Hand-over note: guide for 2.5 mm tube electrodes

I spent yesterday with a toolroom supplier whose customers run small-hole EDM drills. They need an electrode guide: the small wearing part, clamped in the machine's guide arm just above the work, that steers the long, slender brass or copper tube. They want 5,000 a year. It is a mid-priced consumable, replaced whole, so accuracy comes before the last bit of cost.

What the machine fixes:
- The arm has a 6 mm H7 bore (ISO 286) and takes a shank 9 mm long.
- An M4 side screw with a flat 2.5 mm tip bears on the shank 5 mm above the arm's underside. It should be finger tight, but people use a key, up to 1 N m. The guide must survive that and still come out.
- The nose sits 21 mm below the arm's underside, where the machine's offsets expect it.

What they ask for:
- The tube is never over 2.5 mm and turns at up to 1,000 rpm. In a new guide a full-size tube stays within 0.03 mm of the shank's axis at the nose, and leans from that axis no more than 0.02 mm in 10 mm.
- The tube threads itself when its tip arrives up to 0.8 mm off centre.
- The tube is live at about 100 V. It must not run on metal, and bare metal stays at least 0.3 mm away.
- Below the arm, nothing is wider than 10 mm.
- It takes a 50 N push from the tube's tip, 5 N sideways from a bowed tube, and a 150 N sideways knock near the nose.
- Deionised water and spark sludge splash everywhere. It must not rust, and must rinse clean without being taken apart.

The maker is a precision shop for small metal and technical ceramic parts. It cannot hone bores under 3 mm, and it has no labour for aligning parts by hand.

**Design reasoning**

**Two bearings, far apart**

The lean limit decides the layout. 0.02 mm in 10 mm is 1 in 500. A bore that clears a 2.5 mm tube and can be made repeatably leaves up to about 0.03 mm of play. One bearing about 3 mm long at the nose would then let the tube lean 0.03/3, or 0.1 mm in 10 mm, five times too much. The guide is 30 mm long, 21 below the arm and 9 in it, so I put one bearing at each end and leave an open passage between them.

The tube must run on an insulator that resists wear, which points to a ceramic. Making the whole guide of ceramic is tempting, since it would be one piece. But the clamp screw would then bear on a brittle shank, and the shop would have to size a hard bore 12 diameters long. I choose a steel body with two short ceramic inserts. Zirconia is tougher than alumina, and I want that at the funnel rims, which the tube's tip will strike.

**The clamp screw sets the upper insert**

At 1 N m an M4 screw pushes with about 1/(0.2 × 0.004) = 1,250 N. Its tip covers 3.75 to 6.25 mm above the shoulder. An upper insert 4 mm long would reach down to about 5 mm, with 0.35 mm of steel between it and the screw. I make it 2 mm long instead. Its ledge then lies 6.9 mm above the shoulder, 0.65 mm clear of the tip, and the screw meets steel 1.2 mm thick.

I relieve the shank there to Ø5.7. The screw will raise a burr, and the relief leaves it about 0.15 mm a side before it stands above the locating bands. What remains of the shank is two bands, one at each end, which centre the guide and resist tilt. The lower band is ground to 5.994 mm, the middle of 6 h7. The top band is ground to 5.988, because the insert inside it will swell it by an estimated 0.006.

**Catching the tip twice**

The upper funnel is Ø4.4 at the mouth and 80° included. A 2.5 mm tip fits inside it when up to (4.4 − 2.5)/2 = 0.95 mm off centre. A 0.5 mm blend leads into a land 0.6 mm long.

So short a land hardly aims the tube, so the tip may arrive anywhere in the passage. The lower funnel must therefore be wider than the passage. The passage is Ø3.3 and the funnel Ø3.5, so the tip meets no step. This funnel is steeper, 60° included, and its small mouth leaves a flat ring about 0.6 mm wide to meet the ledge in the body. The lower insert is 4 mm long with a land of 2.9 mm, because it sets the hole's place and takes most of the side force: 5 N over 2.5 × 2.9 mm is 0.7 N/mm².

Both inserts sit 0.1 mm below the steel, so a knock on either end lands on the body first.

**Holding the inserts true without a jig**

Glue needs a gap, and a gap needs somebody to centre the insert. A shrink fit centres itself. The seats are Ø5 JS5 (±0.0025) and the inserts Ø5.01 ±0.002, so every pair is between 0.0055 and 0.0145 mm tight. Warming the body by 300 °C opens a seat by 5 × 11e-6 × 300 = 0.0165 mm, enough for the tightest pair. Zirconia grows nearly as much as this steel, so each insert must go in cold and in one stroke.

A push on the upper insert goes to its ledge. On the lower one it is carried by grip alone, as its ledge is above it. It touches over about 57 mm², so at a friction of 0.1 it needs 50/(0.1 × 57) = 9 N/mm² of pressure. I estimate around 50 at the loosest fit.

The grip also closes the bores slightly. I make them 2.525 H6 and expect about 0.02 mm of running play.

**Body: sizes and making**

The barrel could be 10 mm across, but that takes over half as much bar again and gains nothing I need. Ø8 gives a shoulder ring against the arm and 1.5 mm of wall round the lower seat above the nose taper. The nose tapers at 30° to the axis over 1.5 mm.

An undercut 0.8 mm wide at the shoulder gives the grinding wheel room to run out, so that no corner radius holds the shoulder off the arm. It is also the weakest neck against a knock. 150 N acting 20 mm below it gives 3,000 N mm; on Ø5.5 with a Ø3.3 bore that is about 210 N/mm². The 0.25 mm root radius can roughly double this locally, to 420 N/mm². Cold-drawn 303 stainless cuts freely in small drilling and boring work, but it yields at about 400, and a key on the clamp screw takes it there too. So the steel is 17-4 PH stainless, bought as bar already aged to H1025, with a yield of at least 1,000 N/mm². It is slower to cut, but needs no hardening after turning, and it is passivated.

A Ø1.3 hole crosses both walls 9 mm above the nose, below the arm and between the inserts. Coolant and air pass through it round the tube, and the passage can be blown out through it. What settles lower rinses out through the nose once the tube is drawn.

At 5,000 a year in batches, turning from bar suits the body. The first grip makes the nose, barrel, lower seat and half the passage. The second holds the plain barrel for the bands, shoulder, upper seat and the other half. Each drill goes 15 mm deep, under 5 diameters. The cross hole is drilled in a jig and the body tumbled. The seats are ground first, then the bands between plugs in those seats, which ties them to one axis.

The inserts are dry-pressed and fired, with the funnel formed by the punch. Firing is not accurate enough for the fits, so the bore is diamond-drilled and sized with diamond reamers, as the shop cannot hone this small. The outside is then ground on a mandrel in that bore. No parts are bought; only bar and powder come in.

**Assembly**

Wash everything and check the cross hole for burrs. Warm the body to 320 °C, well below the 550 °C or so at which the bar was aged. Push the long insert into the nose, funnel first, up to its ledge, then at once the short one into the shank, funnel outward, down to its ledge. Let it cool, drop a 2.500 mm pin through, and check the bands, run-out and insulation.

**Check against the brief**

- Arm fit: met for the 9 mm length and for the lower band, at 5.992 to 5.996 mm in a bore of at least 6.000. The top band rests on my estimate of its swelling, so it is to be gauged after assembly.
- Nose position: met, 21 mm below the shoulder.
- Tube at the nose: met for a full-size tube. Seat error 0.005, land error 0.003 and half the largest play, 0.0155, add up to 0.024 mm against 0.03.
- Lean: met, again for a full-size tube. 0.031 mm of play over 28.4 mm, plus 0.016 mm of opposed land errors over 26.6 mm, gives 0.017 mm in 10 mm against 0.02.
- Threading: met at the upper mouth, 0.95 mm off centre against 0.8. Drill wander could leave a step halfway down that catches the tip, so threading right through is to be tried on sample guides.
- Insulation: the running surfaces are ceramic. The gap to steel is 0.4 mm nominal and about 0.38 with the tube off centre. Drill wander where the two halves meet, or a bent tube, can use up the rest, so this is to be tested. The tip may brush the passage while threading, so threading is done with the generator off.
- Width below the arm: met, 8 mm against 10.
- 50 N push: met on the upper ledge, at about 5 N/mm² against the steel's 1,000; the lower insert's grip, and both funnel rims against chipping, are to be proved by a push test. The push also tries to slide the guide down out of the arm, where only the clamp screw holds it. At a friction of 0.1 on both sides that takes 250 N, or about 0.2 N m on the screw, so the hold at finger tight is to be tested too.
- 5 N side force: met, at 0.7 N/mm² on the lower land, or about 3 N/mm² if the upper land had to take it all; zirconia bears about 2,000 in compression.
- Turning at 1,000 rpm: not shown. The tube rubs the lands at π × 2.5 × 1,000/60, or about 130 mm/s, and how fast sludge then wears them needs a running test.
- 150 N knock: met. 210 N/mm² nominal, doubled at the root, is 420 against a yield of 1,000.
- Screw at 1 N m: to be tested. With the shrink stress added, I estimate that 303 would reach its yield of about 400 N/mm² under the screw's tip and at the root of the upper seat, where the wall is under 0.4 mm, and that the upper land keeps about 0.015 mm of play. The instructions say finger tight, but people will still reach for a key, so the body is 17-4 PH, which yields at 2.5 times that stress. Removal after a screw mark is part of the same test.
- Rust and rinsing: both to be tested, in deionised water with real sludge. 17-4 PH has almost none of the sulphur that makes 303 cut freely and rust sooner. Warming it to 320 °C may tint it and weaken its resistance, so the test is done on assembled guides.
- Volume: the processes suit 5,000 a year. Cost: not costed. The ground fits are where the money goes, and 17-4 PH adds dearer bar and slower turning and drilling, still to be priced.

design.py (build123d, millimetres) builds the pieces and their assembly, and ends with product, the parts list, where each made piece names the folder of its shop programs. Its other words: joins: how the copies of a body hold; order: each copy with the way it comes from, and how far; stands: false if it is held, hung or bolted down; mounted: what a wall, door or bench holds; part_of: the larger machine; yearly: how many are made in a year; spec: the ratings, loads, sizes and flows of such a product; tolerances: datums, sizes and fits that matter, by piece.

FILE: design.py
"""Ceramic guide for the 2.5 mm tube electrode of a small-hole EDM drill."""
from math import radians, tan

from build123d import *


ELECTRODE_D = 2.5
ARM_BORE_D = 6  # the machine's guide arm, ISO 286 H7

# Ceramic inserts, a shrink fit in both ends
LOWER_L, UPPER_L = 4, 2  # the upper one ends above the waist, clear of the clamp screw
BORE_D = ELECTRODE_D + 0.025  # the seat's grip closes it to 0.02 of running play
UPPER_FUNNEL_D, UPPER_FUNNEL_ANGLE = 4.4, 40  # to the axis
LOWER_FUNNEL_D, LOWER_FUNNEL_ANGLE = 3.5, 30  # leaves a broad face to meet the ledge
LIP_R = 0.1
BLEND_R = 0.5  # funnel into land
CHAMFER = 0.1
INTERFERENCE = 0.01  # on the diameter; seat and insert are both ground
RECESS = 0.1  # the steel stands proud to shield the ceramic

# Body
BARREL_D, BARREL_L = 8, 21
SHANK_D, SHANK_L = ARM_BORE_D - 0.006, 9  # two locating bands, ground to the middle of ISO 286 6 h7
NOSE_L, NOSE_ANGLE = 1.5, 30
TOP_BAND_D, TOP_BAND_L = SHANK_D - 0.006, 1.9  # its insert swells it to the lower band's size
WAIST_D, WAIST_L = 5.7, 4.4  # takes the arm's clamp screw
LEAD_D, LEAD_L = 5.9, 0.5  # lead-in step of the lower band
UNDERCUT_D, UNDERCUT_L = 5.5, 0.8  # lets the shoulder seat flat
RAMP_ANGLE = 30
END_R, ROOT_R, EDGE_R = 0.3, 0.25, 0.15
SEAT_D = 5
PASSAGE_D = 3.3  # clear of the live tube and inside the lower funnel
VENT_D, VENT_Z = 1.3, 9  # cooling hole through both walls
VENT_ANGLE = 210  # round the axis, from +X

# Limits (ISO 286) that keep every pair tight, and lands and bands in size once shrunk
SEAT_FIT, BORE_FIT = "JS5", "H6"
GROUND_LIMITS = [-0.002, 0.002]  # the bands, and the outside of the inserts
SEAT_POSITION, BORE_POSITION = 0.01, 0.006  # zone diameters: seats to the bands; each land to its insert's outside
FIT_RA = 0.4

LENGTH = BARREL_L + SHANK_L
NOSE_D = BARREL_D - 2 * NOSE_L * tan(radians(NOSE_ANGLE))
WAIST_TOP = LENGTH - TOP_BAND_L
LEAD_TOP = WAIST_TOP - WAIST_L
BAND_TOP = LEAD_TOP - LEAD_L
UNDERCUT_TOP = BARREL_L + UNDERCUT_L
BAND_MIDDLE = (UNDERCUT_TOP + BAND_TOP) / 2
LOWER_SEAT_L, UPPER_SEAT_L = LOWER_L + RECESS, UPPER_L + RECESS
INSERT_D = SEAT_D + INTERFERENCE
VENT_MOUTH = Vector(BARREL_D / 2 - EDGE_R, 0, VENT_Z).rotate(Axis.Z, VENT_ANGLE)


def cone_length(large_d, small_d, angle=RAMP_ANGLE):
    return (large_d - small_d) / 2 / tan(radians(angle))


def corners(sketch, *places):
    """The corners of a half section at the given (diameter, height) places."""
    return [sketch.vertices().sort_by_distance((d / 2, z, 0))[0] for d, z in places]


def make_body():
    """Sleeve of stainless bar aged to H1025 (yield 1000 MPa, for the neck and the clamp screw), standing on its nose."""
    with BuildPart() as body:
        with BuildSketch(Plane.XZ) as section:
            Polygon(
                (0, 0), (NOSE_D / 2, 0),
                (BARREL_D / 2, NOSE_L), (BARREL_D / 2, BARREL_L),
                (UNDERCUT_D / 2, BARREL_L), (UNDERCUT_D / 2, UNDERCUT_TOP - cone_length(SHANK_D, UNDERCUT_D)),
                (SHANK_D / 2, UNDERCUT_TOP), (SHANK_D / 2, BAND_TOP),
                (LEAD_D / 2, BAND_TOP + cone_length(SHANK_D, LEAD_D)), (LEAD_D / 2, LEAD_TOP),
                (WAIST_D / 2, LEAD_TOP + cone_length(LEAD_D, WAIST_D)),
                (WAIST_D / 2, WAIST_TOP - cone_length(TOP_BAND_D, WAIST_D)),
                (TOP_BAND_D / 2, WAIST_TOP), (TOP_BAND_D / 2, LENGTH),
                (0, LENGTH), align=None)
            fillet(corners(section, (NOSE_D, 0), (BARREL_D, NOSE_L), (TOP_BAND_D, LENGTH)), END_R)
            fillet(corners(section, (BARREL_D, BARREL_L)), EDGE_R)
            fillet(corners(section, (UNDERCUT_D, BARREL_L)), ROOT_R)
        revolve(axis=Axis.Z)

        # Passage, with an insert seat at each end
        with Locations(-Plane.XY):
            CounterBoreHole(PASSAGE_D / 2, SEAT_D / 2, LOWER_SEAT_L)
        with Locations(Plane.XY.offset(LENGTH)):
            Hole(SEAT_D / 2, UPPER_SEAT_L)
        fillet([body.edges().sort_by_distance((SEAT_D / 2, 0, z))[0] for z in (0, LENGTH)], EDGE_R)

        # Cooling hole
        with BuildSketch(Plane.YZ.rotated((0, 0, VENT_ANGLE))):
            with Locations((0, VENT_Z)):
                Circle(VENT_D / 2)
        extrude(amount=BARREL_D, both=True, mode=Mode.SUBTRACT)
    return body.part


def bush(length, funnel_d, funnel_angle):
    """Zirconia bush: a funnel above, blended into the guiding land; tapered edges lead it into its seat."""
    land_top = length - cone_length(funnel_d, BORE_D, funnel_angle)
    end_d = INSERT_D - 2 * CHAMFER
    taper_l = cone_length(INSERT_D, end_d)
    with BuildPart() as insert:
        with BuildSketch(Plane.XZ) as section:
            Polygon(
                (BORE_D / 2, 0), (end_d / 2, 0), (INSERT_D / 2, taper_l),
                (INSERT_D / 2, length - taper_l), (end_d / 2, length),
                (funnel_d / 2, length), (BORE_D / 2, land_top), align=None)
            fillet(corners(section, (BORE_D, land_top)), BLEND_R)
            fillet(corners(section, (funnel_d, length)), LIP_R)
            chamfer(corners(section, (BORE_D, 0)), CHAMFER)
        revolve(axis=Axis.Z)
    return insert.part


def make_ceramic_insert():
    """The long bush in the nose, which sets the place of the hole."""
    return bush(LOWER_L, LOWER_FUNNEL_D, LOWER_FUNNEL_ANGLE)


def make_upper_ceramic_insert():
    """The short bush in the top band, which catches the tube and sets its direction."""
    return bush(UPPER_L, UPPER_FUNNEL_D, UPPER_FUNNEL_ANGLE)


def limits(d, z, size, **more):
    """The drawing's call-out for the round face of diameter d at height z."""
    return {"at": [0, 0, z], "d": d, "size": size, "ra": FIT_RA, **more}


def bush_limits(length):
    return {"datums": [[INSERT_D / 2, 0, length / 2]],
            "features": [limits(INSERT_D, length / 2, GROUND_LIMITS),
                         limits(BORE_D, length / 4, BORE_FIT, position=BORE_POSITION)]}


if __name__ == "__main__":
    assembly = Compound(children=[
        Location((0, 0, 0)) * make_body(),  # Body-1
        Location((0, 0, RECESS)) * make_ceramic_insert(),  # Ceramic insert-1
        Location((0, 0, LENGTH - UPPER_SEAT_L)) * make_upper_ceramic_insert(),  # Upper ceramic insert-1
    ])

product = {
    "name": "EDM drill electrode guide, 2.5 mm",
    "yearly": 5000,
    "part_of": "small-hole EDM drill",
    "pieces": {
        "Body": {"folder": "body", "material": "stainless steel 17-4 PH", "finish": "stainless steel"},
        "Ceramic insert": {"folder": "ceramic_insert", "material": "ceramic ZrO2", "finish": "white ceramic"},
        "Upper ceramic insert": {"folder": "upper_ceramic_insert", "material": "ceramic ZrO2", "finish": "white ceramic"},
    },
    "joins": [["Ceramic insert-1", "Body-1", "press"], ["Upper ceramic insert-1", "Body-1", "press"]],
    "tolerances": {
        "Body": {"datums": [[(BARREL_D + SHANK_D) / 4, 0, BARREL_L], [SHANK_D / 2, 0, BAND_MIDDLE]],
                 "features": [limits(SHANK_D, BAND_MIDDLE, GROUND_LIMITS),
                              limits(TOP_BAND_D, LENGTH - TOP_BAND_L / 2, GROUND_LIMITS),
                              limits(SEAT_D, LOWER_SEAT_L / 2, SEAT_FIT, position=SEAT_POSITION),
                              limits(SEAT_D, LENGTH - UPPER_SEAT_L / 2, SEAT_FIT, position=SEAT_POSITION)]},
        "Ceramic insert": bush_limits(LOWER_L),
        "Upper ceramic insert": bush_limits(UPPER_L),
    },
    # Both funnels face up. The body is warmed to 320 C, takes each insert up to its ledge, and shrinks round them.
    "order": [
        {"put": ["Body-1"]},
        {"put": ["Ceramic insert-1"], "from": [0, 0, -1], "travel": 2 * LOWER_SEAT_L},
        {"put": ["Upper ceramic insert-1"], "from": [0, 0, 1], "travel": 2 * UPPER_SEAT_L},
    ],
    "stands": False,
    "mounted": ["Body-1"],  # clamped by its shank alone, the barrel hangs free
    "spec": {
        "size": [BARREL_D, BARREL_D, LENGTH],
        "grams": 8,
        "mates": [
            ["Body-1", "EDM guide shank 6 h7 x 9", [0, 0, BARREL_L], [0, 0, 1]],
            ["Ceramic insert-1", "EDM electrode bore 2.5"],
            ["Upper ceramic insert-1", "EDM electrode bore 2.5"],
        ],
        # The tube's tip strikes each funnel; a bowed tube presses the lower land; a hand knocks the nose;
        # the arm's M4 clamp screw, at 1 Nm at most, presses the middle of the waist.
        "loads": [
            {"on": "Ceramic insert-1", "newtons": 50, "way": [0, 0, -1]},
            {"on": "Upper ceramic insert-1", "newtons": 50, "way": [0, 0, -1]},
            {"on": "Ceramic insert-1", "newtons": 5, "way": [1, 0, 0]},
            {"on": "Body-1", "newtons": 150, "way": [1, 0, 0], "at": [-BARREL_D / 2, 0, NOSE_L]},
            {"on": "Body-1", "newtons": 1250, "way": [1, 0, 0], "at": [-WAIST_D / 2, 0, WAIST_TOP - WAIST_L / 2]},
        ],
        # Splashed coolant crosses the barrel by the cooling hole, round both sides of the tube.
        "flows": [{"of": "water", "bar": 0, "bore": 1,
                   "in": list(VENT_MOUTH), "out": list(VENT_MOUTH.rotate(Axis.Z, 180))}],
    },
}
